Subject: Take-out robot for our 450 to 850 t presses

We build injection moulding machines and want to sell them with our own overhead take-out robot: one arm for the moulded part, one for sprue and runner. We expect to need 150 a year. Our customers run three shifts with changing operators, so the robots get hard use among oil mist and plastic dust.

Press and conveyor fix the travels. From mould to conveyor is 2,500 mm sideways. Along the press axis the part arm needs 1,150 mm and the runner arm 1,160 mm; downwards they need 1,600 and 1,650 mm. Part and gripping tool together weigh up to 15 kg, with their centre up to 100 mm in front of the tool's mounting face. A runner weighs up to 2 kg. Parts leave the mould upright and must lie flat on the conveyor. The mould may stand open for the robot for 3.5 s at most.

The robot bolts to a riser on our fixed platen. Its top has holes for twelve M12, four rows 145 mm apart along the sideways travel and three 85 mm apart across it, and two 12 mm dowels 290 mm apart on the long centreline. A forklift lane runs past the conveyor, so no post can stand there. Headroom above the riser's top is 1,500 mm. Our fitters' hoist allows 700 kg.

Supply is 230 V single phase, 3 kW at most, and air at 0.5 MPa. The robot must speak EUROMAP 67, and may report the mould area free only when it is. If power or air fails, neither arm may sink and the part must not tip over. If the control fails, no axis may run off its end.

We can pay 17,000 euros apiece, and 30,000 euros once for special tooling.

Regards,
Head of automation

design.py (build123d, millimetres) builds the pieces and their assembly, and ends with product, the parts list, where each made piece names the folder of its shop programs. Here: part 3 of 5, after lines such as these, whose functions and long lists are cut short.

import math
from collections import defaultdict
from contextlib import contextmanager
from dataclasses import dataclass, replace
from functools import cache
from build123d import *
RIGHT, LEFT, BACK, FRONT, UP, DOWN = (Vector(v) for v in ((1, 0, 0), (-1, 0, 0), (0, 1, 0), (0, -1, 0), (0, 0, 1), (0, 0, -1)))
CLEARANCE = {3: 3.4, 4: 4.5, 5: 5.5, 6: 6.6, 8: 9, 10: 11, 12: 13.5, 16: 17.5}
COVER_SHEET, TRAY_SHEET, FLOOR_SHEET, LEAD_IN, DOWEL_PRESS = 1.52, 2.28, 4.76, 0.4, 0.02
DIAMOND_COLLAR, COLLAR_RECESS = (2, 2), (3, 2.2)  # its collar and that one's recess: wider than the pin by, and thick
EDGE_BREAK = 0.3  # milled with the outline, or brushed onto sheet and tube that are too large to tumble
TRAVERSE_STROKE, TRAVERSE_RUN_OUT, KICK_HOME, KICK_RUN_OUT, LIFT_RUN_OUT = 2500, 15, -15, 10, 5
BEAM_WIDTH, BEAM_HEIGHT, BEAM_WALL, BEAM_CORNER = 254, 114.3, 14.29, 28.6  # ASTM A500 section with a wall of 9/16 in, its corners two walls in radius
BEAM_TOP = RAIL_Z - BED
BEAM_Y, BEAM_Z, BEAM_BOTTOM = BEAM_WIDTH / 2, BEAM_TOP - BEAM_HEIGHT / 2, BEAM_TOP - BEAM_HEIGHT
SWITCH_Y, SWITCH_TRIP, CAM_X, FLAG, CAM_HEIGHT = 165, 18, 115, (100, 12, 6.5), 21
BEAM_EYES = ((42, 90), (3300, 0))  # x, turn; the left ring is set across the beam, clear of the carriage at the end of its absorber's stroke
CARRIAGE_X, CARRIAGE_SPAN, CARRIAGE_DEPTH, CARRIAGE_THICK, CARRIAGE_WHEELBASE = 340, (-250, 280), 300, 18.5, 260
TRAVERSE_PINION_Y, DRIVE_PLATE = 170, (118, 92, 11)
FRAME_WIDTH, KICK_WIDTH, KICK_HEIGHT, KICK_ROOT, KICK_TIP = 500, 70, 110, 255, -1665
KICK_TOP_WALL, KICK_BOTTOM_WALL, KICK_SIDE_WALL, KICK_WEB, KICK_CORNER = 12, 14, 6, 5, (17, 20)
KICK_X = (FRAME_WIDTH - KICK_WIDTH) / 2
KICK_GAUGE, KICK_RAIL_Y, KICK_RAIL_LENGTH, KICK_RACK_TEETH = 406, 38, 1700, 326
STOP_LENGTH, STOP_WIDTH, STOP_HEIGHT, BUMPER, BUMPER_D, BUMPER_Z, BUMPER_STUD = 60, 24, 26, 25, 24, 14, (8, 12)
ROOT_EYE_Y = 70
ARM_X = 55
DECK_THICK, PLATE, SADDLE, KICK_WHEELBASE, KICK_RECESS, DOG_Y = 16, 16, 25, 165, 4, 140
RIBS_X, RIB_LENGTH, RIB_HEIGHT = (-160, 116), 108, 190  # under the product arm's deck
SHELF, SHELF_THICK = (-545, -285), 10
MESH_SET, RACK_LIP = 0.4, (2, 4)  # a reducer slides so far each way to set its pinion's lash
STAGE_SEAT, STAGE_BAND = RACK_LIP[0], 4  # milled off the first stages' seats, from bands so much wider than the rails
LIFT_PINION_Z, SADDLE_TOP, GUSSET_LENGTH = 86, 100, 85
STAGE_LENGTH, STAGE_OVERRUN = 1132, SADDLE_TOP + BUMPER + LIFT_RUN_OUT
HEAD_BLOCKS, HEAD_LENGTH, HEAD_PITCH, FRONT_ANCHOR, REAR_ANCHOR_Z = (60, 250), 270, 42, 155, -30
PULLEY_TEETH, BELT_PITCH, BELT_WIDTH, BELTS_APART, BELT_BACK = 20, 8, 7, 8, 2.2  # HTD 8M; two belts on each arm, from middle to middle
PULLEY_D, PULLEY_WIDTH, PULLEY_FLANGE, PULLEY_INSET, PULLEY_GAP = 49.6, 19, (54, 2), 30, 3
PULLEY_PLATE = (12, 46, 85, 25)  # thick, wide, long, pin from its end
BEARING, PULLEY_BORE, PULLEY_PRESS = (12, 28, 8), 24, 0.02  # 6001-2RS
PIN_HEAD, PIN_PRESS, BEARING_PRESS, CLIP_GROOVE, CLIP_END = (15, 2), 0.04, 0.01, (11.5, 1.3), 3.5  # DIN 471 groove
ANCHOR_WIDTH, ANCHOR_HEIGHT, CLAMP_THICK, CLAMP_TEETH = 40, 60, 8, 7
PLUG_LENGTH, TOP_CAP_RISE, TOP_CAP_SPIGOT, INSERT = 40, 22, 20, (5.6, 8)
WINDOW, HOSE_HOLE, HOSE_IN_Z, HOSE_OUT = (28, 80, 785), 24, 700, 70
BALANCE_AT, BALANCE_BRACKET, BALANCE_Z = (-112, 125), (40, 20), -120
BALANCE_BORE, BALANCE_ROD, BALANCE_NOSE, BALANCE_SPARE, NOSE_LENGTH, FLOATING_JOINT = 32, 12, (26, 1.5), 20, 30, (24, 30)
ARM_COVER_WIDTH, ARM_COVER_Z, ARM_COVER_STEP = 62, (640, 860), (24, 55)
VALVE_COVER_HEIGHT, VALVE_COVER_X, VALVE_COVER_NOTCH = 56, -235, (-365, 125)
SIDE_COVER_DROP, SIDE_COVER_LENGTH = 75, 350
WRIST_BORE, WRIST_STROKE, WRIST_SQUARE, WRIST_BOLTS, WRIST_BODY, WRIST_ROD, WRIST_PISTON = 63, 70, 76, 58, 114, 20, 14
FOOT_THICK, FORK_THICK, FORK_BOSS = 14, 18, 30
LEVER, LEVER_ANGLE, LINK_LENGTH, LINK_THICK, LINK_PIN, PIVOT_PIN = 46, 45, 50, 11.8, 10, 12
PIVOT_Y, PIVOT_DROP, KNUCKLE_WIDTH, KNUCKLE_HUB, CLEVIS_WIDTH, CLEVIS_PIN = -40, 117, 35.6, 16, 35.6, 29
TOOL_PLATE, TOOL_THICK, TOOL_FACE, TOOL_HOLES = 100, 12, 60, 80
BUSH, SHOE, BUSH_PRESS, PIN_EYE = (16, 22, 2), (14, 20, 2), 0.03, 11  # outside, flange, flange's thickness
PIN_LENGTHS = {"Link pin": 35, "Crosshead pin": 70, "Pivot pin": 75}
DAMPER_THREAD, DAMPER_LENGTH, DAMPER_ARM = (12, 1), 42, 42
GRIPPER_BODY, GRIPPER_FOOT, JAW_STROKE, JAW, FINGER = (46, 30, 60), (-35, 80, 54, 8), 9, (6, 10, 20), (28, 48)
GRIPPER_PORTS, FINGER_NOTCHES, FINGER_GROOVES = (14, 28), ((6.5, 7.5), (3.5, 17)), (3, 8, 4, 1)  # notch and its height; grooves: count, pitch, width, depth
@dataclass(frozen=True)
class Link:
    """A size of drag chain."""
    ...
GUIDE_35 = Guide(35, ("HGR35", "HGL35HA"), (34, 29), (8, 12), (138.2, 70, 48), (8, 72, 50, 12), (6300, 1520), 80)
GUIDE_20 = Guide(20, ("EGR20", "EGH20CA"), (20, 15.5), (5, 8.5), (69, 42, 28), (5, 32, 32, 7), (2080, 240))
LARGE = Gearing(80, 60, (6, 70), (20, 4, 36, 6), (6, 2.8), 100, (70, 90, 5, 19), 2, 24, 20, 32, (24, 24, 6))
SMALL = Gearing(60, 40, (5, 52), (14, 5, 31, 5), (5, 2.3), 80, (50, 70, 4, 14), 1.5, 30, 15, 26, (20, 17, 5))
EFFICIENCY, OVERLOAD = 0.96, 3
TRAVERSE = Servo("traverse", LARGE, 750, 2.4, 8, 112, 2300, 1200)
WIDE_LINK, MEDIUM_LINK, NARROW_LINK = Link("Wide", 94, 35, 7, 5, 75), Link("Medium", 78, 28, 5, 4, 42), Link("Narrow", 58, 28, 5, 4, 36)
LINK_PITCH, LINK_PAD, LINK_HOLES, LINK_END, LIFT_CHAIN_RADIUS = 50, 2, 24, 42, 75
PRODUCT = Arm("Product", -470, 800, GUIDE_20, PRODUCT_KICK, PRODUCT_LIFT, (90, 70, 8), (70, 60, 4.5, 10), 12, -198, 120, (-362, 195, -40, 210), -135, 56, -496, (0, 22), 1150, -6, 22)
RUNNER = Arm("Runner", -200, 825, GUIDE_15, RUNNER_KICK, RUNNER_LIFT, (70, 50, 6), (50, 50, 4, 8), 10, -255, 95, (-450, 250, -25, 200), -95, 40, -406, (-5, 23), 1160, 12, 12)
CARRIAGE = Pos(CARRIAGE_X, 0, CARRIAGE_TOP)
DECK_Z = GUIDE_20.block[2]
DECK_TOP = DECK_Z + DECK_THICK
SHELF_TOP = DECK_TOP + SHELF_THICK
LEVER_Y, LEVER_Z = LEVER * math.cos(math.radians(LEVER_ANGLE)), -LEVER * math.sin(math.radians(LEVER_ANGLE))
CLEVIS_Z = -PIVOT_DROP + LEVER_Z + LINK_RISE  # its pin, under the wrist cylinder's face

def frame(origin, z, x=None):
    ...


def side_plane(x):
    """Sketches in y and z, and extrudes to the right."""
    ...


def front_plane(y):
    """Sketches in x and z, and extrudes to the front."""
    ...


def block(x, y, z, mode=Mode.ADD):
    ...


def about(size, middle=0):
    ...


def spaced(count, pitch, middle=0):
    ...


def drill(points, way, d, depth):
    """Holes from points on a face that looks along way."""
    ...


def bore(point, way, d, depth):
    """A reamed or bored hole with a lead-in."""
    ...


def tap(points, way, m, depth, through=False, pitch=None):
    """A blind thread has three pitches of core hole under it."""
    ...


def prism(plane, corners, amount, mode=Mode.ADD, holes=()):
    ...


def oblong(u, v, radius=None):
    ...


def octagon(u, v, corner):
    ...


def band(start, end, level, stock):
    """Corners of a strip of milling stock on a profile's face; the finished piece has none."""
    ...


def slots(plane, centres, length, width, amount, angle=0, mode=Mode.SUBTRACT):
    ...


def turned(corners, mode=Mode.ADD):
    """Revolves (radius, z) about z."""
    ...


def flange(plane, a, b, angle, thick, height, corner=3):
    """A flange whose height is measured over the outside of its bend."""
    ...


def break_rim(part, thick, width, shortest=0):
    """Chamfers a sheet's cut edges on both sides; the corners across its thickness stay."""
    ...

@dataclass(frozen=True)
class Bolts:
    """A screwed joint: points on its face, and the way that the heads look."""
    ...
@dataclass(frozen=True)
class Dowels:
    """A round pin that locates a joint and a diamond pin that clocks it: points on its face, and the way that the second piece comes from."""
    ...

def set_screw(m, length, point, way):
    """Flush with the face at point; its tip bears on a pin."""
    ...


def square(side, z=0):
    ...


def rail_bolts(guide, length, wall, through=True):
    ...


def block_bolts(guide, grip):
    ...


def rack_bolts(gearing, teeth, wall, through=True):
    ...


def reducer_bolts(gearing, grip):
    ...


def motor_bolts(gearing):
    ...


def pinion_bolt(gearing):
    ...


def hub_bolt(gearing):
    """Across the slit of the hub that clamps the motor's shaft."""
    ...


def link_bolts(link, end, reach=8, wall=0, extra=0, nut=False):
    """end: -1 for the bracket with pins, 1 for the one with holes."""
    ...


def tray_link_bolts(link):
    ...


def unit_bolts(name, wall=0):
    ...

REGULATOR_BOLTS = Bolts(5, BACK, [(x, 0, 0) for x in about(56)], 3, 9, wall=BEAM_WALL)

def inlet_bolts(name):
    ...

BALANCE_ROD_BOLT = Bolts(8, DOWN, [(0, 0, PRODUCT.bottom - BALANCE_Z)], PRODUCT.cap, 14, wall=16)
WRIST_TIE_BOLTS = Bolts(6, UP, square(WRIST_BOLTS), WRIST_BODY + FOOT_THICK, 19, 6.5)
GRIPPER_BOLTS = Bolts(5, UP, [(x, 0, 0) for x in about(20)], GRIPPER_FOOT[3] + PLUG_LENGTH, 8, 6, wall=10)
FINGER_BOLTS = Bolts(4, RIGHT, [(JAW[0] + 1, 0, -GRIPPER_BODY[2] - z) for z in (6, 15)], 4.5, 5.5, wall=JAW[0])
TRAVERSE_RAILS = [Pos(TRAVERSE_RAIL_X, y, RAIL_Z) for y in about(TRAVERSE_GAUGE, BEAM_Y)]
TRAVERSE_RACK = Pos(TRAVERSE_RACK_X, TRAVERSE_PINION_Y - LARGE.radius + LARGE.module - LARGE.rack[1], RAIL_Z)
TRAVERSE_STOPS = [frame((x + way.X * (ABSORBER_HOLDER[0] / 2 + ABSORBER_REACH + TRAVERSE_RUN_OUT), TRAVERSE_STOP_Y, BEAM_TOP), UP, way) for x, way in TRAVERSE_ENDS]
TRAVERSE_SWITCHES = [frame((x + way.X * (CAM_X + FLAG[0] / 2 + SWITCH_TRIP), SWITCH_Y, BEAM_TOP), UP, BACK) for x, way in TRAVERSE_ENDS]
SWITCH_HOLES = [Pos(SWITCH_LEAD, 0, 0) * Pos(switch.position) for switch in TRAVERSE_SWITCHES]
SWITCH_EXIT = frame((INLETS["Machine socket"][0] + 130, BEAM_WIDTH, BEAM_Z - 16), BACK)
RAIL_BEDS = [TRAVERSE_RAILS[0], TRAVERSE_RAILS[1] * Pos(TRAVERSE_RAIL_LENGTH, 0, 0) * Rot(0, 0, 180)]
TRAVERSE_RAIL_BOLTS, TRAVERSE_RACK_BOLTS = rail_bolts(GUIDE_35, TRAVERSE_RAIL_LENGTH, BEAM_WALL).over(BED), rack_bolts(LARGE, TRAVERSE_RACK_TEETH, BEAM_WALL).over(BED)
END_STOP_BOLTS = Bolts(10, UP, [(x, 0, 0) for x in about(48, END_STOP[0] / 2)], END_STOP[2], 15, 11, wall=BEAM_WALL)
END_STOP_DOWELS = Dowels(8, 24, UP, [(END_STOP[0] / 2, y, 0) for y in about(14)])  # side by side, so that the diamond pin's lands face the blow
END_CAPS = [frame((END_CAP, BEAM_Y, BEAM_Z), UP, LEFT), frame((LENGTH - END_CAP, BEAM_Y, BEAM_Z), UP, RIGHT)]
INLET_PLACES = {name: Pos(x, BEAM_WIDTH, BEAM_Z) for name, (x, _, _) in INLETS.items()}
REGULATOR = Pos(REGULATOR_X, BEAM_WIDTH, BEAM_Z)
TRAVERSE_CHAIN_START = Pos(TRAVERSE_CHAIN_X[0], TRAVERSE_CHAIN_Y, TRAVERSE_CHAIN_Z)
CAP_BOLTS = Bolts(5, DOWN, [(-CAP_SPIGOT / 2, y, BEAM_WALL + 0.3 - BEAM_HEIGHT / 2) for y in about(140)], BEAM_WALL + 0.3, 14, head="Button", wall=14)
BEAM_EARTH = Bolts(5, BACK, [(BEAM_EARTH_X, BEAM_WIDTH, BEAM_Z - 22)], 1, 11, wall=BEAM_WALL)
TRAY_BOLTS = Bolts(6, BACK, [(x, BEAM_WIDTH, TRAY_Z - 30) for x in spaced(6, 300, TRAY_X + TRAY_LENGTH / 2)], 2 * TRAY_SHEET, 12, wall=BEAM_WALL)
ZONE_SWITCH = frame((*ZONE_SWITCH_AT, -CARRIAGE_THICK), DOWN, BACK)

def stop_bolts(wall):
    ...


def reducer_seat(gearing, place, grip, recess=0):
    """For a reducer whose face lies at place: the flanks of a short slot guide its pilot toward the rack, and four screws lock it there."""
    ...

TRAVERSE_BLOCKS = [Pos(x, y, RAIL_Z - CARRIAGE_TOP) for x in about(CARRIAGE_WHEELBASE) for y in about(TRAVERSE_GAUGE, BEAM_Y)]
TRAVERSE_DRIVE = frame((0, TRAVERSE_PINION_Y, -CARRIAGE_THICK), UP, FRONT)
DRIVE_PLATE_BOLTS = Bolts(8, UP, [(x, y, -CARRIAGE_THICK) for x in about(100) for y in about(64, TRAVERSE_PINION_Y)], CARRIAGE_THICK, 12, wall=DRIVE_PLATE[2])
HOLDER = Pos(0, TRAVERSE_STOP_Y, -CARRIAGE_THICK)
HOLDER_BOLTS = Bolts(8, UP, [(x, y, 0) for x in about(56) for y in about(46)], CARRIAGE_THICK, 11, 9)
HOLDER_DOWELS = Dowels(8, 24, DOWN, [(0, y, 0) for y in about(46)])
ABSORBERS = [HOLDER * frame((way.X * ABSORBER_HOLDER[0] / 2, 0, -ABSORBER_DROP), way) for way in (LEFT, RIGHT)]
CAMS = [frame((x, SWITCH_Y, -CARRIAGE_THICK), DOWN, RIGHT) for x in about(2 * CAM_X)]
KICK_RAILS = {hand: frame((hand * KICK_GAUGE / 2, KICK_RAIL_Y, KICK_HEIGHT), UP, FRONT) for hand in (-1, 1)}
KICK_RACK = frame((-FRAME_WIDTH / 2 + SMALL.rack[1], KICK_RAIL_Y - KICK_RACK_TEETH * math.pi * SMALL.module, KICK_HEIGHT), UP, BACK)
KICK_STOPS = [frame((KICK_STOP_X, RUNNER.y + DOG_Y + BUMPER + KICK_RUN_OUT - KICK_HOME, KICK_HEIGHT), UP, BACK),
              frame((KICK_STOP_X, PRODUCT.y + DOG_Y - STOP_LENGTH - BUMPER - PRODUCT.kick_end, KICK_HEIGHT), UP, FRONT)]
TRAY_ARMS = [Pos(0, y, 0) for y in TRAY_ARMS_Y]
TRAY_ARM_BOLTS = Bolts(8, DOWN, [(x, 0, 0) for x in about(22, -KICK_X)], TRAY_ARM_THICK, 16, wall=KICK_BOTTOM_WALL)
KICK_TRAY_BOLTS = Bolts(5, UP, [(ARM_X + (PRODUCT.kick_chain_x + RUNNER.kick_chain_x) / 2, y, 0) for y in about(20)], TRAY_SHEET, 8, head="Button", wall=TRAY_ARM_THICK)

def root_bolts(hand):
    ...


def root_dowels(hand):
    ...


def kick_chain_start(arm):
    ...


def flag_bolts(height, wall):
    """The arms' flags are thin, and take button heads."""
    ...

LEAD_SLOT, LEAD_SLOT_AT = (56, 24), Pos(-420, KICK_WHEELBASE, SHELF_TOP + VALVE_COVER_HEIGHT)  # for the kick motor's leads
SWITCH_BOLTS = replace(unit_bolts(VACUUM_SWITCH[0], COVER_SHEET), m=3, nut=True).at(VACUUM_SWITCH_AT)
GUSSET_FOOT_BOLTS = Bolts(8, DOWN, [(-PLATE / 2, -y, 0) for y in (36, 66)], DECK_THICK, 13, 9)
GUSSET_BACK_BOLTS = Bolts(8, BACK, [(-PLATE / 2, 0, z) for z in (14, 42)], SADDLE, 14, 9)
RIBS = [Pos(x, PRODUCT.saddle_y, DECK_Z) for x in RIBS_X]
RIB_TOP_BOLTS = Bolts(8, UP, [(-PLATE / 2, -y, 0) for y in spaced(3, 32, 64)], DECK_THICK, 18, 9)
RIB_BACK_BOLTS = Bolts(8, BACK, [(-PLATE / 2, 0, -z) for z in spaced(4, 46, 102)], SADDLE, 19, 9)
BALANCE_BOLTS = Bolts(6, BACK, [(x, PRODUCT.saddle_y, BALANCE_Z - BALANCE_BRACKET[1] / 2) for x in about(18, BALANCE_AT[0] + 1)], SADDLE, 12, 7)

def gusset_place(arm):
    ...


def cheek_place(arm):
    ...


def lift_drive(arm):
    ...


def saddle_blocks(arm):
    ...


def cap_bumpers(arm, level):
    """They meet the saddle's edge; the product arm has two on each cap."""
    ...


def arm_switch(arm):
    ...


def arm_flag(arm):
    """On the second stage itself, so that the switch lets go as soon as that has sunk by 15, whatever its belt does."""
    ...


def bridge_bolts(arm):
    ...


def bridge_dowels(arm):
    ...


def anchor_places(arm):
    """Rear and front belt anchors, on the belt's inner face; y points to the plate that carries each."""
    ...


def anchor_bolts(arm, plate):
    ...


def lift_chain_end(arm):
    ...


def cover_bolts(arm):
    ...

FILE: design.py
def make_saddle(arm):
    """Gusset and cheek brace it over the deck; on the product arm two ribs box it in under the deck."""
    left, right, foot, under = arm.gusset_x, arm.reducer_x - PLATE, arm.saddle_foot, DECK_Z - 1
    neck = arm_switch(arm).position.X - 7  # passes the switch's seat on its way into the deck
    upper = [(neck, DECK_TOP, 6), (right + PLATE, DECK_TOP), (right + PLATE, SADDLE_TOP, 4), (left - PLATE, SADDLE_TOP, 4), (left - PLATE, DECK_TOP), (left + 7, DECK_TOP, 6)]
    if arm is PRODUCT:
        lower = [(left + 7, under, 6), (RIBS_X[0] - PLATE, under, 2), (RIBS_X[0] - PLATE, foot, 6), (RIBS_X[1], foot, 6), (RIBS_X[1], under, 2), (neck, under, 6)]
    else:
        lower = [(left + 7, foot, 6), (neck, foot, 6)]
    with BuildPart() as part:
        prism(front_plane(arm.saddle_y + SADDLE), lower + upper, SADDLE)
        for bolts in (block_bolts(arm.guide, SADDLE).at(*saddle_blocks(arm)), bridge_bolts(arm), GUSSET_BACK_BOLTS.at(gusset_place(arm), cheek_place(arm)),
                      anchor_bolts(arm, SADDLE).at(anchor_places(arm)[0]), *([BALANCE_BOLTS, RIB_BACK_BOLTS.at(*RIBS)] if arm is PRODUCT else [])):
            bolts.clear()
        bridge_dowels(arm).ream(1, SADDLE)
    return part.part


def make_saddle_rib():
    with BuildPart() as part:
        prism(side_plane(-PLATE), [(0, 0), (-RIB_LENGTH, 0), (-RIB_LENGTH, -36, 10), (-32, -RIB_HEIGHT, 10), (0, -RIB_HEIGHT)], PLATE)
        RIB_TOP_BOLTS.tap()
        RIB_BACK_BOLTS.tap()
    return part.part


def make_gusset():
    top = SADDLE_TOP - DECK_TOP
    with BuildPart() as part:
        prism(side_plane(-PLATE), [(0, 0), (0, top), (-28, top, 6), (-GUSSET_LENGTH, 24, 6), (-GUSSET_LENGTH, 0)], PLATE)
        GUSSET_FOOT_BOLTS.tap()
        GUSSET_BACK_BOLTS.tap()
    return part.part


def make_drive_cheek(arm):
    gearing, top = arm.lift.gearing, SADDLE_TOP - DECK_TOP
    seat = cheek_place(arm).inverse() * lift_drive(arm)
    front, back = about(gearing.size + 12, seat.position.Y)
    height = seat.position.Z + gearing.size / 2 + 4
    with BuildPart() as part:
        prism(side_plane(-PLATE), [(0, 0), (0, top), (back, height, 10), (front, height, 10), (front, 0)], PLATE)
        reducer_seat(gearing, seat, PLATE)
        cheek_foot_bolts(arm).tap()
        GUSSET_BACK_BOLTS.tap()
    return part.part


def cheek_foot_bolts(arm):
    return replace(GUSSET_FOOT_BOLTS, points=[(-PLATE / 2, -y, 0) for y in (33, arm.saddle_y - arm.pinion_y + arm.lift.gearing.size / 2 - 2)], m=6, reach=12, sunk=7)


def make_balance_bracket():
    (x, y), (width, thick) = BALANCE_AT, BALANCE_BRACKET
    with BuildPart() as part:
        left, right = about(width, x)
        prism(Plane.XY.offset(BALANCE_Z), [(left, PRODUCT.saddle_y), (left, y - 21, 12), (right, y - 21, 12), (right, PRODUCT.saddle_y)], -thick)
        drill([(x, y, BALANCE_Z)], UP, BALANCE_NOSE[0], thick)
        BALANCE_BOLTS.tap()
    return part.part


def make_valve_cover(edge_break=EDGE_BREAK):
    t, (_, _, front, rear) = COVER_SHEET, PRODUCT.deck
    left, front, rear, right, (step_x, step_y) = SHELF[0] + t, front + t, rear - t, VALVE_COVER_X, VALVE_COVER_NOTCH
    top, height = Plane.XY.offset(SHELF_TOP + VALVE_COVER_HEIGHT - t), VALVE_COVER_HEIGHT + SHELF_THICK - 0.5
    with BuildPart() as part:
        prism(top, [(left, front), (right, front), (right, step_y, 4), (step_x, step_y, 6), (step_x, rear), (left, rear)], t)
        for a, b in (((left + 2, front), (right, front)), ((left, rear - 2), (left, front + 2)), ((step_x, rear), (left + 2, rear))):
            flange(top, a, b, -90, t, height, 2)
        break_rim(part, t, edge_break)
        for bolts in cover_bolts(PRODUCT):
            bolts.clear()
        slots(top, [tuple(LEAD_SLOT_AT.position)[:2]], *LEAD_SLOT, t)
        SWITCH_BOLTS.tap()
    return part.part


def make_side_cover(edge_break=EDGE_BREAK):
    """Hides the gripper's valve, under the runner deck's right end."""
    t, (_, right, deck_front, rear) = COVER_SHEET, RUNNER.deck
    wall, low, high, depth = side_plane(right), -SIDE_COVER_DROP, DECK_TOP, right + t - (FRAME_WIDTH / 2 - ARM_X) - 4
    front, rear, step = rear - SIDE_COVER_LENGTH, rear - t, -2 * t
    with BuildPart() as part:
        prism(wall, [(front, low), (rear, low), (rear, high), (deck_front, high, 4), (deck_front, step, 4), (front, step)], t)
        for a, b in (((front, step - 2), (front, low + 2)), ((rear, low + 2), (rear, high)), ((front + 2, low), (rear - 2, low)), ((deck_front - 8, step), (front + 2, step))):
            flange(wall, a, b, -90, t, depth, 2)
        break_rim(part, t, edge_break)
        cover_bolts(RUNNER)[0].clear()
    return part.part


# ---------------------------------------------------------------- telescopes

LIFT_RAIL_LENGTH = STAGE_LENGTH - 10
PULLEY_PLATE_BOLTS = Bolts(5, UP, [(x, y, 0) for x in (-38, -52) for y in about(18)], PULLEY_PLATE[0], 8)
PIN_SEAT = PULLEY_PLATE[0] + PULLEY_GAP + PULLEY_WIDTH - 2 * BEARING[2]
PULLEY_AT = Pos(0, 0, PULLEY_PLATE[0] + PULLEY_GAP)
FLANGE_BOLTS = Bolts(3, UP, square(25, PULLEY_WIDTH), COVER_SHEET, 7)
ARM_COVER_BOLTS = Bolts(4, FRONT, [(-25, -PRODUCT.second[1] / 2, z) for z in spaced(3, 85, sum(ARM_COVER_Z) / 2)], COVER_SHEET, 7, head="Button", wall=PRODUCT.second[2])


def lift_rails(arm):
    return [frame((0, arm.stage_y + way.Y * arm.first[1] / 2, arm.bottom + 5), way, UP) for way in (FRONT, BACK)]


def lift_rack_teeth(arm):
    return int((arm.top - LIFT_PINION_Z + 40) // (math.pi * arm.lift.gearing.module))


def lift_rack(arm):
    return frame((arm.first[0] / 2, arm.rack_y, arm.top - 2 - lift_rack_teeth(arm) * math.pi * arm.lift.gearing.module), RIGHT, UP)


def pulley_places(arm):
    """On the first stage's left face; x points to the nearer end."""
    return [frame((-arm.first[0] / 2, arm.stage_y, z), LEFT, way) for z, way in ((arm.top - PULLEY_INSET, UP), (arm.bottom + PULLEY_INSET, DOWN))]


def jack_bolt(arm):
    return Bolts(5, RIGHT, [(PULLEY_PLATE[3], 0, PULLEY_PLATE[0] / 2)], PULLEY_INSET - PULLEY_PLATE[3] + arm.cap, 8)


def cap_bolts(arm, way):
    """Class 12.9: they take the bumpers' blow."""
    width, depth, _ = arm.first
    return Bolts(6, way, [(x, y, arm.top if way.Z > 0 else arm.bottom) for x in about(width - 14) for y in about(depth - 14, arm.stage_y)], arm.cap, 13)


def head_blocks(arm):
    return [frame((0, arm.stage_y - arm.first[1] / 2, arm.top - z), FRONT, UP) for z in HEAD_BLOCKS]


def head_bolts(arm):
    wall = arm.second[3]
    return Bolts(5, BACK, [(x, arm.second[1] / 2, z) for x in about(arm.second[0] - 22) for z in spaced(3, HEAD_PITCH, arm.top - FRONT_ANCHOR)], arm.head, wall + 2, 5.5, wall=wall)


def head_dowels(arm):
    return Dowels(6, 16, FRONT, [(0, arm.second[1] / 2, z) for z in about(HEAD_PITCH, arm.top - FRONT_ANCHOR)], recessed=-1)


def plug_bolts(arm):
    return Bolts(6, FRONT, [(0, arm.second[2] - arm.second[1] / 2, arm.foot_z + z) for z in (10, 30)], arm.second[2], 12)


def top_cap_bolt(arm):
    return Bolts(4, RIGHT, [(arm.second[0] / 2 - arm.second[2] - 0.3, 0, arm.top - TOP_CAP_SPIGOT / 2)], arm.second[2] + 0.3, 8, head="Button", wall=8)


def first_section(arm, stock=0):
    """A lip on its right face lines up the rack. It is extruded with stock on the seats of both rails and of the rack."""
    (width, depth, wall), (high, wide), rack = arm.first, RACK_LIP, arm.rack_y - arm.lift.gearing.rack[1]
    (front, rear), (left, right) = about(depth, arm.stage_y), about(arm.guide.rail[0] + STAGE_BAND)
    first, second, third, fourth = oblong(about(width), (front, rear), 3)
    flank = [(width / 2, rack, 0.5), (width / 2 + high, rack, 0.5)] if stock else [(width / 2, arm.rack_y), (width / 2 + high, arm.rack_y)]
    lip = [*flank, (width / 2 + high, arm.rack_y + wide, 1), (width / 2, arm.rack_y + wide, 0.5)]
    shape = [first, *band(left, right, front, -stock), second, *lip, third, *band(right, left, rear, stock), fourth]
    return shape, [octagon(about(width - 2 * wall), about(depth - 2 * wall, arm.stage_y), 23 - 2 * wall)]


def second_void(arm, play=0):
    width, depth, wall, rear = arm.second
    return about(width - 2 * (wall + play)), (wall + play - depth / 2, depth / 2 - rear - play)


def second_section(arm):
    return oblong(about(arm.second[0]), about(arm.second[1]), 4), [oblong(*second_void(arm), 2)]


def make_first_stage(arm):
    """The seats of both rails, the rack's seat and the lip's flank are milled straight."""
    (shape, voids), wall = first_section(arm), arm.first[2]
    with BuildPart() as part:
        prism(Plane.XY.offset(arm.bottom), shape, STAGE_LENGTH, holes=voids)
        for bolts in (*(rail_bolts(arm.guide, LIFT_RAIL_LENGTH, wall).at(rail) for rail in lift_rails(arm)), cap_bolts(arm, UP), cap_bolts(arm, DOWN),
                      rack_bolts(arm.lift.gearing, lift_rack_teeth(arm), wall).at(lift_rack(arm)), replace(PULLEY_PLATE_BOLTS, wall=12).at(*pulley_places(arm))):
            bolts.tap()
    return part.part


def make_stage_cap(arm, way=UP):
    """Carries the bumpers and holds the jack screw. The product arm's lower cap has an ear for the balance rod, its upper one an eyebolt."""
    left, right, front, rear = -arm.first[0] / 2 - PULLEY_PLATE[0] - 2, arm.first[0] / 2, arm.stage_y - arm.first[1] / 2 - 12, arm.saddle_y + SADDLE
    corners, (x, y), level = oblong((left, right), (front, rear), 6), BALANCE_AT, arm.top if way.Z > 0 else arm.bottom
    if arm is PRODUCT and way.Z < 0:
        corners += [(left, y + 30, 10), (x - 14, y + 14, 12), (x - 14, y - 14, 12), (left, y - 30, 10)]
    with BuildPart() as part:
        prism(Plane.XY.offset(level), corners, way.Z * arm.cap)
        cap_bolts(arm, way).clear()
        jack_bolt(arm).at(pulley_places(arm)[way.Z < 0]).clear()
        tap(cap_bumpers(arm, level), -way, BUMPER_STUD[0], arm.cap, through=True)
        if arm is PRODUCT and way.Z < 0:
            BALANCE_ROD_BOLT.at(Pos(x, y, BALANCE_Z)).clear()
        elif arm is PRODUCT:
            tap([(0, arm.stage_y, level + arm.cap)], UP, 10, arm.cap, through=True)
    return part.part


def make_pulley_plate():
    thick, width, length, end = PULLEY_PLATE
    with BuildPart() as part:
        prism(Plane.XY, oblong((end - length, end), about(width), 4), thick)
        drill([(0, 0, 0)], DOWN, PIN_HEAD[0] + 3, PIN_HEAD[1] + 0.2)
        bore((0, 0, PIN_HEAD[1] + 0.2), DOWN, BEARING[0], thick)
        slots(Plane.XY, [p[:2] for p in PULLEY_PLATE_BOLTS.points], 10.5, CLEARANCE[5], thick)
        jack_bolt(PRODUCT).tap()
    return part.part


def make_pulley_pin():
    """Its head is shut in between the plate and the stage."""
    seat, press, (head, thick), (groove, width) = (BEARING[0] + BEARING_PRESS) / 2, (BEARING[0] + PIN_PRESS) / 2, PIN_HEAD, CLIP_GROOVE
    plate, clip = PULLEY_PLATE[0], PIN_SEAT + 2 * BEARING[2]
    with BuildPart() as part:
        turned([(0, 0.2), (head / 2, 0.2), (head / 2, 0.2 + thick), (press, 0.2 + thick), (press, plate), (seat, plate), (seat, clip), (groove / 2, clip),
                (groove / 2, clip + width), (seat, clip + width), (seat, clip + CLIP_END - 0.5), (seat - 0.5, clip + CLIP_END), (0, clip + CLIP_END)])
    return part.part


def make_pulley():
    (rim, thick), radius, seat, shoulder = PULLEY_FLANGE, PULLEY_D / 2, (BEARING[1] - PULLEY_PRESS) / 2, PULLEY_WIDTH - 2 * BEARING[2]
    with BuildPart() as part:
        turned([(PULLEY_BORE / 2, 0), (rim / 2, 0), (rim / 2, thick), (radius, thick), (radius, PULLEY_WIDTH), (seat + 0.5, PULLEY_WIDTH), (seat, PULLEY_WIDTH - 0.5), (seat, shoulder), (PULLEY_BORE / 2, shoulder)])
        with BuildSketch(Plane.XY.offset(thick)):
            with PolarLocations(radius + 1.6, PULLEY_TEETH):
                SlotOverall(10, 5.4)  # HTD 8M groove, 3.4 deep
        extrude(amount=PULLEY_WIDTH, mode=Mode.SUBTRACT)
        FLANGE_BOLTS.tap()
    return part.part


def make_pulley_flange():
    """Keeps the belt on its pulley, and the bearings in it."""
    with BuildPart() as part:
        turned(oblong((PULLEY_BORE / 2, PULLEY_FLANGE[0] / 2), (PULLEY_WIDTH, PULLEY_WIDTH + COVER_SHEET)))
        FLANGE_BOLTS.clear()
    return part.part


def make_belt_post(arm):
    with BuildPart() as part:
        prism(front_plane(BELT_BACK + arm.post), oblong(about(ANCHOR_WIDTH), about(ANCHOR_HEIGHT), 3), arm.post)
        anchor_bolts(arm, PLATE).clear()
    return part.part


def make_belt_clamp():
    with BuildPart() as part:
        prism(front_plane(0), oblong(about(ANCHOR_WIDTH), about(ANCHOR_HEIGHT), 3), CLAMP_THICK)
        slots(front_plane(0), [(0, z) for z in spaced(CLAMP_TEETH, BELT_PITCH)], BELTS_APART + BELT_WIDTH + 6, 5.4, 3.4)  # takes both belts' teeth
        anchor_bolts(PRODUCT, PLATE).tap()
    return part.part


def make_head_plate(arm):
    half, wing = arm.second[0] / 2, arm.belt_x - ANCHOR_WIDTH / 2 - 2
    low, high = about(HEAD_LENGTH, arm.top - FRONT_ANCHOR)
    under, over = about(ANCHOR_HEIGHT + 4, arm.top - FRONT_ANCHOR)
    corners = [(-half, low, 4), (half, low, 4), (half, high, 4), (-half, high, 4), (-half, over + 25, 10), (wing, over, 5), (wing, under, 5), (-half, under - 25, 10)]
    with BuildPart() as part:
        prism(front_plane(arm.head_y), corners, arm.head)
        for bolts in (block_bolts(arm.guide, arm.head).at(*head_blocks(arm)), head_bolts(arm), anchor_bolts(arm, arm.head).at(anchor_places(arm)[1])):
            bolts.clear()
        head_dowels(arm).ream(-1, arm.head)
    return part.part


def lift_chain_bolts(arm):
    return link_bolts(NARROW_LINK, 1, arm.second[2] + 2, arm.second[2]).at(lift_chain_end(arm))


def hose_holes(arm):
    return [frame((-arm.second[0] / 2, sum(second_void(arm)[1]) / 2, z), LEFT) for z in (HOSE_IN_Z, arm.foot_z + HOSE_OUT)]


def make_second_stage(arm):
    (shape, voids), (_, depth, wall, _) = second_section(arm), arm.second
    with BuildPart() as part:
        prism(Plane.XY.offset(arm.foot_z), shape, arm.top - arm.foot_z, holes=voids)
        for bolts in (head_bolts(arm), lift_chain_bolts(arm), flag_bolts(FLAG[2], wall).at(arm_flag(arm)), *([ARM_COVER_BOLTS] if arm is PRODUCT else [])):
            bolts.tap()
        head_dowels(arm).ream(1, arm.second[3])
        plug_bolts(arm).clear()
        top_cap_bolt(arm).clear()
        drill([place.position for place in hose_holes(arm)], LEFT, HOSE_HOLE, wall)
        if arm is PRODUCT:
            slots(front_plane(wall - depth / 2), [(0, WINDOW[2])], WINDOW[1], WINDOW[0], wall, 90)
    return part.part


def make_top_cap(arm):
    (width, depth, *_), top = arm.second, arm.top
    arch = [(-width / 2, top), (width / 2, top), (width / 2, top + TOP_CAP_RISE, 18), (-width / 2, top + TOP_CAP_RISE, 18)]
    (left, right), (front, rear) = second_void(arm, 0.3)
    with BuildPart() as part:
        prism(front_plane(depth / 2), arch, depth)
        prism(Plane.XY.offset(top), oblong((left, right), (front, rear), 2.5), -TOP_CAP_SPIGOT)
        prism(Plane.XY.offset(top + TOP_CAP_RISE - 8), oblong((left + 4, right - 8), (front + 3, rear - 3), 2), 8 - TOP_CAP_RISE - TOP_CAP_SPIGOT, Mode.SUBTRACT)
        drill(top_cap_bolt(arm).points, RIGHT, INSERT[0], INSERT[1])
    return part.part


def make_arm_cover():
    """Hides the end of the lift chain and the hoses' way into the stage."""
    t, (low, high), (step, rise) = COVER_SHEET, ARM_COVER_Z, ARM_COVER_STEP
    face, left, right = front_plane(-PRODUCT.second[1] / 2), -PRODUCT.second[0] / 2 - ARM_COVER_WIDTH + 2 * t, -18
    with BuildPart() as part:
        prism(face, [(left, high), (left, low + rise), (left + step, low + rise - 14, 6), (left + step, low, 5), (right, low, 3), (right, high, 3)], t)
        flange(face, (left, high), (left, low + rise), -90, t, PRODUCT.second[1] - 1, 6)
        ARM_COVER_BOLTS.clear()
    return part.part


# ---------------------------------------------------------------- wrist and gripper

WRIST = Pos(0, 0, PRODUCT.foot_z - FOOT_THICK - WRIST_BODY)
PIVOT = Pos(0, PIVOT_Y, -PIVOT_DROP)
GRIPPER = Pos(0, 0, RUNNER.foot_z - GRIPPER_FOOT[3])
FORK_GAP = WRIST_SQUARE - 2 * FORK_THICK
PLUG_LEAD_IN, EAR_X = 1, 12
PIVOT_SCREW = set_screw(5, KNUCKLE_HUB - PIVOT_PIN / 2, (0, 0, KNUCKLE_HUB), UP)

CLEVIS_SCREW = set_screw(4, PIN_EYE - LINK_PIN / 2, (EAR_X, 0, -PIN_EYE), DOWN)
LEVER_SCREW = CLEVIS_SCREW.at(Pos(0, LEVER_Y, LEVER_Z))
TOOL_COUPLING_AT = frame((-WRIST_SQUARE / 2, 0, -14), LEFT, UP)
TOOL_BACK = TOOL_FACE - TOOL_THICK
DAMPERS = [PIVOT * frame((0, -TOOL_BACK, DAMPER_ARM), FRONT, UP), PIVOT * frame((0, DAMPER_ARM, -TOOL_BACK), DOWN, BACK)]  # the plate's back meets them upright, and hanging
TOOL_DOWELS = Dowels(6, 16, FRONT, [(x, -TOOL_BACK, 0) for x in about(18)])
TOOL_BOLTS = Bolts(6, FRONT, [(x, -TOOL_BACK, z) for x in about(18) for z in about(40)], TOOL_THICK, 11, 7)


def plug(arm, width):
    front, rear = second_void(arm)[1]
    prism(Plane.XY.offset(arm.foot_z), oblong(about(width), (front, rear - 0.3), 3), PLUG_LENGTH)
    chamfer(faces().sort_by(Axis.Z)[-1].edges(), PLUG_LEAD_IN)
    plug_bolts(arm).tap()


def make_wrist_foot():
    with BuildPart() as part:
        prism(Plane.XY.offset(PRODUCT.foot_z), oblong(about(WRIST_SQUARE), about(WRIST_SQUARE), 4), -FOOT_THICK)
        plug(PRODUCT, 34)
        WRIST_TIE_BOLTS.at(WRIST).clear()
    return part.part


def make_fork_cheek():
    """Its slot guides the crosshead, so that the link's side thrust stays off the piston rod; two dampers are screwed into its edges."""
    half, front, low, rear = WRIST_SQUARE / 2, PIVOT_Y - FORK_BOSS, -PIVOT_DROP - FORK_BOSS, PIVOT_Y + DAMPER_ARM + 13
    corners = [(-half, 0), (half, 0), (half, -36, 20), (rear, -PIVOT_DROP + 20, 20), (rear, low, 3), (front, low, FORK_BOSS), (front, DAMPER_ARM + 14 - PIVOT_DROP, 6), (-half, -30, 20)]
    with BuildPart() as part:
        prism(side_plane(-FORK_THICK / 2), corners, FORK_THICK)
        slots(side_plane(-FORK_THICK / 2), [(0, CLEVIS_Z - LEVER_Z)], WRIST_STROKE + SHOE[0] + 0.1, SHOE[0] + 0.1, FORK_THICK, 90)
        bore((FORK_THICK / 2, PIVOT_Y, -PIVOT_DROP), RIGHT, BUSH[0], FORK_THICK)
        for place in DAMPERS:
            mouth = place * Pos(0, 0, FORK_BOSS - TOOL_BACK)
            tap([mouth.position], (mouth * Pos(UP)).position - mouth.position, DAMPER_THREAD[0], DAMPER_LENGTH + FORK_BOSS - TOOL_BACK + 3, pitch=DAMPER_THREAD[1])
        replace(WRIST_TIE_BOLTS, points=[(0, y, 0) for y in about(WRIST_BOLTS)]).tap()
        unit_bolts("Tool coupling", FORK_THICK).at(Pos((WRIST_SQUARE - FORK_THICK) / 2, 0, 0) * TOOL_COUPLING_AT).tap()
    return part.part


def make_knuckle():
    """About the pivot: the pad for the tool plate in front, the slotted lever behind."""
    face, (low, high) = -TOOL_BACK, about(58)
    with BuildPart() as part:
        with BuildSketch(side_plane(-KNUCKLE_WIDTH / 2)):
            with BuildLine():
                hub = CenterArc((0, 0), KNUCKLE_HUB, 38, 52)
                eye = CenterArc((LEVER_Y, LEVER_Z), PIN_EYE, -90, 128)
                Polyline(hub @ 1, (face + 18, high), (face, high), (face, low), (face + 18, low), eye @ 0)
                Line(eye @ 1, hub @ 0)
            make_face()
        extrude(amount=KNUCKLE_WIDTH, dir=RIGHT)
        block(about(LINK_THICK + 0.2), (13, 60), (-55, 30), Mode.SUBTRACT)
        bore((-KNUCKLE_WIDTH / 2, 0, 0), LEFT, PIVOT_PIN, KNUCKLE_WIDTH)
        bore((-KNUCKLE_WIDTH / 2, LEVER_Y, LEVER_Z), LEFT, LINK_PIN, KNUCKLE_WIDTH)
        for bolts in (TOOL_BOLTS, PIVOT_SCREW, LEVER_SCREW):
            bolts.tap()
        drill(PIVOT_SCREW.points, DOWN, PIVOT_SCREW.m, 4)
        TOOL_DOWELS.ream(-1, 11)
    return part.part


def make_tool_plate():
    with BuildPart() as part:
        prism(front_plane(-TOOL_BACK), octagon(about(TOOL_PLATE), about(TOOL_PLATE), 6), TOOL_THICK)
        TOOL_BOLTS.clear()
        TOOL_DOWELS.ream(1, TOOL_THICK)
        tap([(x, -TOOL_FACE, z) for x in about(TOOL_HOLES) for z in about(TOOL_HOLES)], FRONT, 8, TOOL_THICK, through=True)
        drill([(x, -TOOL_FACE, 0) for x in about(TOOL_HOLES)], FRONT, 7, TOOL_THICK)  # the tool's locating pins
    return part.part


def make_clevis():
    """About its pin."""
    half = CLEVIS_WIDTH / 2
    with BuildPart() as part:
        prism(side_plane(-half), [(-PIN_EYE, CLEVIS_PIN), (-PIN_EYE, -PIN_EYE, 8), (PIN_EYE, -PIN_EYE, 8), (PIN_EYE, CLEVIS_PIN)], CLEVIS_WIDTH)
        block(about(LINK_THICK + 0.2), about(30), (-12, 13), Mode.SUBTRACT)
        bore((-half, 0, 0), LEFT, LINK_PIN, CLEVIS_WIDTH)
        CLEVIS_SCREW.tap()
        tap([(0, 0, CLEVIS_PIN)], UP, 12, CLEVIS_PIN - 13, through=True)
    return part.part


def make_wrist_link():
    with BuildPart() as part:
        slots(Plane.XY.offset(-LINK_THICK / 2), [(LINK_LENGTH / 2, 0)], LINK_LENGTH + 20, 20, LINK_THICK, mode=Mode.ADD)
        for x in (0, LINK_LENGTH):
            bore((x, 0, LINK_THICK / 2), UP, LINK_PIN + 0.03, LINK_THICK)
    return part.part


def make_gripper_foot():
    left, right, depth, thick = GRIPPER_FOOT
    with BuildPart() as part:
        prism(Plane.XY.offset(RUNNER.foot_z), oblong((left, right), about(depth), 5), -thick)
        plug(RUNNER, 36)
        GRIPPER_BOLTS.at(GRIPPER).clear()
    return part.part


def make_finger():
    """Its tip meets the other finger's on the tool axis. The sprue lies on both edges of a notch, and grooves across these make teeth."""
    (width, length), back, top, (count, pitch, groove, depth) = FINGER, JAW[0] + 1, -GRIPPER_BODY[2] - 1, FINGER_GROOVES
    heel, tip = top - JAW[2] - 4, top - length
    with BuildPart() as part:
        prism(front_plane(width / 2), [(back, top), (back + FINGER_BOLTS.grip, top), (back + FINGER_BOLTS.grip, heel - 12, 6), (6, tip, 1), (0, tip), (0, heel), (back, heel, 4.2)], width)
        for d, z in FINGER_NOTCHES:
            drill([(0, width / 2, tip + z)], BACK, d, width)
        for y in spaced(count, pitch):
            block((0, depth), about(groove, y), (tip, heel), Mode.SUBTRACT)
        FINGER_BOLTS.clear()
    return part.part


# ---------------------------------------------------------------- assembly, in the order of the work

AT, BODIES, JOINS, JOINTS, COUPLES, DRIVES, STOPS, LOOPS, CABLES = defaultdict(list), defaultdict(list), [], [], [], [], [], [], []
ORDER, SCREWS, CHAINS, WORLD = [[]], {}, {}, Location()


def put(piece, body, *places):
    """Places copies of a piece on a body, and gives their names."""
    names = [f"{piece}-{len(AT[piece]) + k + 1}" for k in range(len(places))]
    AT[piece] += places
    BODIES[body] += names
    return names


def step(names, way=UP, travel=150):
    """way: one direction, or a list of straight moves from its place outward."""
    ORDER[-1].append({"put": names, "path": way} if isinstance(way, list) else {"put": names, "from": way, "travel": travel})
    return names


def mount(piece, body, places, way=UP, travel=150):
    return step(put(piece, body, *(places if isinstance(places, list) else [places])), way, travel)


@contextmanager
def bench(name, way, travel=150):
    """What is built aside, and then comes in as one."""
    ORDER.append([])
    yield
    steps = ORDER.pop()
    ORDER[-1].append({"group": name, "steps": steps})
    step(["@" + name], way, travel)


def screw(body, bolts, *places, spare=2):
    bolts = bolts.at(*places) if places else bolts
    piece = f"{bolts.head} screw M{bolts.m}x{bolts.length}"
    SCREWS[piece] = bolts.head, bolts.m, bolts.length
    mount(piece, body, [frame(p, bolts.way) for p in bolts.lifted(bolts.grip - bolts.sunk)], bolts.way, bolts.length + spare)
    if bolts.nut:
        mount(f"Lock nut M{bolts.m}", body, [frame(p, -bolts.way) for p in bolts.lifted(-bolts.wall)], -bolts.way, 12)


def locate(body, dowels, place, holder):
    """The diamond pin goes in with its reliefs on the line between the two pins."""
    line = Vector(dowels.points[1]) - Vector(dowels.points[0])
    collar = DIAMOND_COLLAR[1] / 2 - COLLAR_RECESS[1] * (dowels.recessed < 0)
    for kind, point, middle in zip(("Dowel", "Diamond pin"), dowels.points, (0, collar)):
        seat = place * frame(Vector(point) + dowels.way * (middle - dowels.length / 2), dowels.way, line)
        JOINS.append([mount(f"{kind} {dowels.d}x{dowels.length}", body, seat, dowels.way, dowels.length)[0], holder[0], "press"])


def axis_of(place, way):
    return (place * Pos(way)).position - place.position


def joint(name, kind, on, moves, place, axis, span=None, **more):
    JOINTS.append({"name": name, "type": kind, "on": on, "moves": moves, "at": place.position, "axis": axis, **({"range": span} if span else {}), **more})


def fit_stop(body, place, bolts, bumper=True):
    stop = mount("Stop block", body, place, axis_of(place, UP), 40)
    screw(body, bolts, place)
    return mount("Bumper", body, place * frame((0, 0, BUMPER_Z), LEFT), axis_of(place, LEFT), 20)[0] if bumper else stop[0]


def fit_earth(body, bolts, place):
    """A ring terminal under each head, or under the nut if the head is outside."""
    side = -1 if bolts.head == "Button" else 1
    mount("Earth lug", body, [place * frame(p, bolts.way * side) for p in bolts.points], bolts.way * side, 20)
    screw(body, bolts, place)


def fit_grommet(piece, body, place, holder, join="snap"):
    JOINS.append([mount(piece, body, place, axis_of(place, UP), 20)[0], holder[0], join])


def fit_unit(name, body, place, wall=0):
    mount(name, body, place, axis_of(place, UP), 30)
    screw(body, unit_bolts(name, wall), place)


def fit_filter(piece, place, holder):
    JOINS.append([mount(piece, "carriage", CARRIAGE * place, axis_of(place, UP), 20)[0], holder, "magnet"])


def fit_drive(servo, body, place, grip, rack, rack_place, motion):
    """Reducer, pinion and motor. motion: the way that the pinion goes along its rack as the joint's value rises."""
    gearing, name, title = servo.gearing, servo.joint, servo.joint.capitalize()
    reducer, size = "Kick" if "kick" in name else title, "Large" if gearing is LARGE else "Small"
    axis, toward, pitch = axis_of(place, UP), axis_of(rack_place, FRONT), math.pi * gearing.module
    gap = ((place.position - rack_place.position).dot(axis_of(rack_place, RIGHT)) + pitch / 2) % pitch - pitch / 2
    roll = -math.degrees(1 / gearing.radius) * axis.cross(toward)  # degrees of the pinion for each mm that it moves
    shaft = place * Rot(0, 0, gap * roll.dot(axis_of(rack_place, RIGHT)))
    parts = put(f"{reducer} reducer", body, place) + put(f"{reducer} reducer output", name + " pinion", shaft) + put(f"{reducer} reducer input", name + " rotor", place)
    step(parts, axis, 60)
    screw(body, reducer_bolts(gearing, grip), place)
    pinion = mount(f"{size} pinion", name + " pinion", shaft, -axis, 50)
    mount(f"{size} end washer", name + " pinion", shaft * frame(pinion_bolt(gearing).points[0], DOWN), -axis, 20)
    screw(name + " pinion", pinion_bolt(gearing), shaft)
    motor = step(put(f"{title} motor", body, place) + put(f"{title} rotor", name + " rotor", place), axis, 50)
    screw(body, motor_bolts(gearing), place)
    screw(name + " rotor", hub_bolt(gearing), place)
    JOINS.append([motor[1], parts[2], "clamp"])
    joint(name + " pinion", "hinge", body, name + " pinion", place * Pos(0, 0, 12), axis)
    joint(name + " rotor", "hinge", body, name + " rotor", place * Pos(0, 0, gearing.length + 8), axis)
    COUPLES.append({"follows": name + " pinion", "drive": name, "ratio": roll.dot(motion), "between": [pinion[0], rack]})
    COUPLES.append({"follows": name + " rotor", "drive": name + " pinion", "ratio": servo.ratio, "between": [parts[2], parts[1]], "unit": True})
    force = round(1000 * servo.torque * servo.ratio * EFFICIENCY / gearing.radius)
    DRIVES.append({"joint": name, "by": motor, "rated": force, "peak": OVERLOAD * force, "speed": servo.speed, "brake": servo.brake > 0})


@dataclass
class Chain:
    """A drag chain, link by link. Its first strand runs along the start's x, and the second lies over it, along z."""
    name: str
    link: Link
    start: Location
    end: Location
    count: int
    bodies: tuple
    joint: str
    gain: float  # what its end moves along x for each mm of the joint
    towed: int = 0  # links that are counted from the moving end

    def pins(self, bend):
        p, r = LINK_PITCH, (self.start.inverse() * self.end).position.Z / 2
        pins = [(k * p, 0) for k in range(int(bend // p) + 1)]
        d = bend - pins[-1][0]
        turn = math.atan2(r, d) + math.asin((p * p - d * d - 2 * r * r) / (2 * r * math.hypot(d, r)))
        while turn < math.pi:
            pins.append((bend + r * math.sin(turn), r - r * math.cos(turn)))
            turn += 2 * math.asin(p / 2 / r)
        x = pins[-1][0] - math.sqrt(p * p - (2 * r - pins[-1][1]) ** 2)
        return (pins + [(x - k * p, 2 * r) for k in range(self.count)])[:self.count + 1]

    def laid(self, value=0):
        """Each link's first pin and heading, with the joint at that value."""
        goal, low, high = (self.start.inverse() * self.end).position.X + self.gain * value, 0, (self.count - 3) * LINK_PITCH
        for _ in range(30):
            bend = (low + high) / 2
            low, high = (bend, high) if self.pins(bend)[-1][0] < goal else (low, bend)
        pins = self.pins(low)
        return [(a, abs(math.degrees(math.atan2(b[1] - a[1], b[0] - a[0])))) for a, b in zip(pins, pins[1:])]

    def angles(self, value=0):
        headings = [heading for _, heading in self.laid(value)] + [180, 0]
        return {self.body(k): headings[k] - headings[self.parent(k)] for k in range(self.count)}

    def body(self, k):
        return f"{self.name} chain link {k + 1}" if 0 <= k < self.count else self.bodies[k > 0]

    def parent(self, k):
        return k - 1 if k < self.count - self.towed else k + 1

    def places(self):
        return [self.start * Pos(x, 0, z) * Rot(0, -heading, 0) for (x, z), heading in self.laid()]

    def fit(self):
        CHAINS[self.name] = self
        names, axis = [], axis_of(self.start, FRONT)
        most = 2 * math.degrees(math.asin(LINK_PITCH / (self.start.inverse() * self.end).position.Z))
        for k, (place, angle) in enumerate(zip(self.places(), self.angles().values())):
            names += put(f"{self.link.name} chain link", self.body(k), place)
            pin, span = (place, (-1, most + 1)) if self.parent(k) < k else (place * Pos(LINK_PITCH, 0, 0), (-most - 1, 1))
            joint(self.body(k), "hinge", self.body(self.parent(k)), self.body(k), pin, axis, [end - angle for end in span], limp=True)
        last = self.count - self.towed - 1
        LOOPS.append({"between": [self.body(last), self.body(last + 1)], "at": (self.places()[last] * Pos(LINK_PITCH, 0, 0)).position, "axis": axis})
        ORDER[-1] += [{"put": names[k::2], "in_place": "opened"} for k in (0, 1)]  # it comes clipped together, and is laid in as one

    def lane(self, y):
        links = [[self.body(k), (place * Pos(LINK_PITCH / 2, y, 0)).position, axis_of(place, RIGHT)] for k, place in enumerate(self.places())]
        across = axis_of(self.start, BACK) * y
        return [[self.bodies[0], (self.start * Pos(-LINK_HOLES, 0, 0)).position + across, axis_of(self.start, RIGHT)], *links,
                [self.bodies[1], (self.end * Pos(LINK_HOLES, 0, 0)).position + across, axis_of(self.end, RIGHT)]]


def fit_chain_end(link, end, body, place, bolts):
    mount(f"{link.name} chain {'fixed' if end < 0 else 'moving'} end", body, place, axis_of(place, UP), 40)
    screw(body, bolts)


def build_beam():
    beam = mount("Beam", "frame", WORLD)
    eyes = [Pos(x, BEAM_Y, BEAM_TOP) * Rot(0, 0, turn) for x, turn in BEAM_EYES]
    mount("Beam eyebolt", "frame", eyes, UP, 30)
    for (x, _), way in zip(BEAM_EYES, (LEFT, RIGHT)):  # each nut goes in by the tube's open end
        mount("Eye nut", "frame", frame((x, BEAM_Y, BEAM_TOP - BEAM_WALL), DOWN, RIGHT), [DOWN * 25, way * 130])
    beds = put("Rail bed", "frame", *RAIL_BEDS) + put("Rack bed", "frame", TRAVERSE_RACK)
    ORDER[-1].append({"put": beds, "in_place": "poured"})
    JOINS.extend([name, beam[0], "glue"] for name in beds)
    mount("Traverse rail", "frame", TRAVERSE_RAILS)
    screw("frame", TRAVERSE_RAIL_BOLTS, *TRAVERSE_RAILS)
    mount("Traverse rack", "frame", TRAVERSE_RACK)
    screw("frame", TRAVERSE_RACK_BOLTS, TRAVERSE_RACK)
    for place in TRAVERSE_SWITCHES:
        fit_unit("Proximity switch", "frame", place, BEAM_WALL)
    for place in (*SWITCH_HOLES, SWITCH_EXIT):
        fit_grommet("Beam cable bush", "frame", place, beam, "press")
    for place in END_CAPS:
        mount("End cap", "frame", place, axis_of(place, RIGHT), 40)
    screw("frame", CAP_BOLTS, *END_CAPS)
    mount("Zone cam", "frame", WORLD, BACK)
    mount("Traverse tray", "frame", WORLD, BACK)
    screw("frame", TRAY_BOLTS)
    for name, place in INLET_PLACES.items():
        mount(name, "frame", place, BACK)
        screw("frame", inlet_bolts(name), place)
    fit_earth("frame", BEAM_EARTH, WORLD)
    mount("Filter regulator", "frame", REGULATOR, BACK)
    screw("frame", REGULATOR_BOLTS, REGULATOR)
    fit_chain_end(WIDE_LINK, -1, "frame", TRAVERSE_CHAIN_START, tray_link_bolts(WIDE_LINK).at(TRAVERSE_CHAIN_START))
    for place in TRAVERSE_STOPS:
        locate("frame", END_STOP_DOWELS, place, beam)
    stops = mount("End stop", "frame", TRAVERSE_STOPS, UP, 40)
    screw("frame", END_STOP_BOLTS, *TRAVERSE_STOPS)
    return stops


def build_carriage(stops):
    blocks = [CARRIAGE * place for place in TRAVERSE_BLOCKS]
    mount("Guide block 35", "carriage", blocks, LEFT, 520)
    with bench("carriage", UP, 150):
        plate = mount("Carriage plate", "carriage", CARRIAGE)
        locate("carriage", HOLDER_DOWELS, CARRIAGE * HOLDER, plate)
        mount("Absorber holder", "carriage", CARRIAGE * HOLDER, DOWN, 30)
        screw("carriage", HOLDER_BOLTS, CARRIAGE * HOLDER)
        absorbers = [mount("Shock absorber", "carriage", CARRIAGE * place, axis_of(place, UP), 50)[0] for place in ABSORBERS]
        mount("Traverse cam", "carriage", [CARRIAGE * place for place in CAMS], DOWN, 30)
        screw("carriage", flag_bolts(CAM_HEIGHT, 0), *(CARRIAGE * place for place in CAMS))
        fit_unit("Proximity switch", "carriage", CARRIAGE * ZONE_SWITCH)
        mount("Drive plate", "carriage", CARRIAGE, DOWN, 30)
        screw("carriage", DRIVE_PLATE_BOLTS, CARRIAGE)
        fit_drive(TRAVERSE, "carriage", CARRIAGE * TRAVERSE_DRIVE, DRIVE_PLATE[2], "Traverse rack-1", TRAVERSE_RACK, RIGHT)
        for hand, piece in ((-1, "Left kick beam"), (1, "Right kick beam")):
            locate("carriage", root_dowels(hand), CARRIAGE, plate)
            mount(piece, "carriage", CARRIAGE)
            screw("carriage", root_bolts(hand), CARRIAGE)
    screw("carriage", block_bolts(GUIDE_35, CARRIAGE_THICK), *blocks)
    span = [-TRAVERSE_RUN_OUT, TRAVERSE_STROKE + TRAVERSE_RUN_OUT]
    joint("traverse", "slide", "frame", "carriage", CARRIAGE * Pos(0, BEAM_Y, -48), RIGHT, span)
    STOPS.extend({"joint": "traverse", "at": at, "between": pair} for at, *pair in zip(span, absorbers, stops))
    rails = [CARRIAGE * place for place in KICK_RAILS.values()]
    mount("Kick rail", "carriage", rails)
    screw("carriage", rail_bolts(GUIDE_20, KICK_RAIL_LENGTH, KICK_TOP_WALL), *rails)
    mount("Kick rack", "carriage", CARRIAGE * KICK_RACK)
    screw("carriage", rack_bolts(SMALL, KICK_RACK_TEETH, KICK_TOP_WALL, False), CARRIAGE * KICK_RACK)
    mount("Eyebolt", "carriage", CARRIAGE * Pos(KICK_X - 8, ROOT_EYE_Y, KICK_HEIGHT), UP, 30)
    arms = [CARRIAGE * place for place in TRAY_ARMS]
    mount("Tray arm", "carriage", arms, DOWN, 30)
    screw("carriage", TRAY_ARM_BOLTS, *arms)
    mount("Kick tray", "carriage", CARRIAGE, UP, 200)
    screw("carriage", KICK_TRAY_BOLTS, *arms)
    for arm in (PRODUCT, RUNNER):
        start = CARRIAGE * kick_chain_start(arm)
        fit_chain_end(MEDIUM_LINK, -1, "carriage", start, tray_link_bolts(MEDIUM_LINK).at(start))
    return [fit_stop("carriage", CARRIAGE * place, stop_bolts(KICK_CORNER[1])) for place in KICK_STOPS]


def build_pulley(body, stage, place):
    with bench(f"{body} plate", LEFT, 40):
        plate, pin = mount("Pulley plate", stage, place), mount("Pulley pin", stage, place, RIGHT, 50)
    screw(stage, PULLEY_PLATE_BOLTS, place)
    mount("Pulley spacer", stage, place * Pos(0, 0, PULLEY_PLATE[0]), LEFT, 40)
    seats = [place * Pos(0, 0, PIN_SEAT + k * BEARING[2]) for k in (0, 1)]
    with bench(body, LEFT, 40):
        pulley = mount("Pulley", body, place * PULLEY_AT)
        for seat in seats:
            inner, outer = step(put("Bearing inner ring", stage, seat) + put("Bearing outer ring", body, seat), LEFT, 30)
            JOINS.extend([[outer, pulley[0], "press"], [inner, pin[0], "press"]])
    clip = mount("Circlip", stage, place * Pos(0, 0, PIN_SEAT + 2 * BEARING[2] + 0.05), LEFT, 10)
    JOINS.extend([[pin[0], plate[0], "press"], [clip[0], pin[0], "snap"]])
    joint(body, "hinge", stage, body, seats[1], RIGHT)
    return pulley[0]


def fit_pin(piece, body, place):
    return mount(piece, body, place * frame((-PIN_LENGTHS[piece] / 2, 0, 0), RIGHT), LEFT, PIN_LENGTHS[piece] + 10)[0]
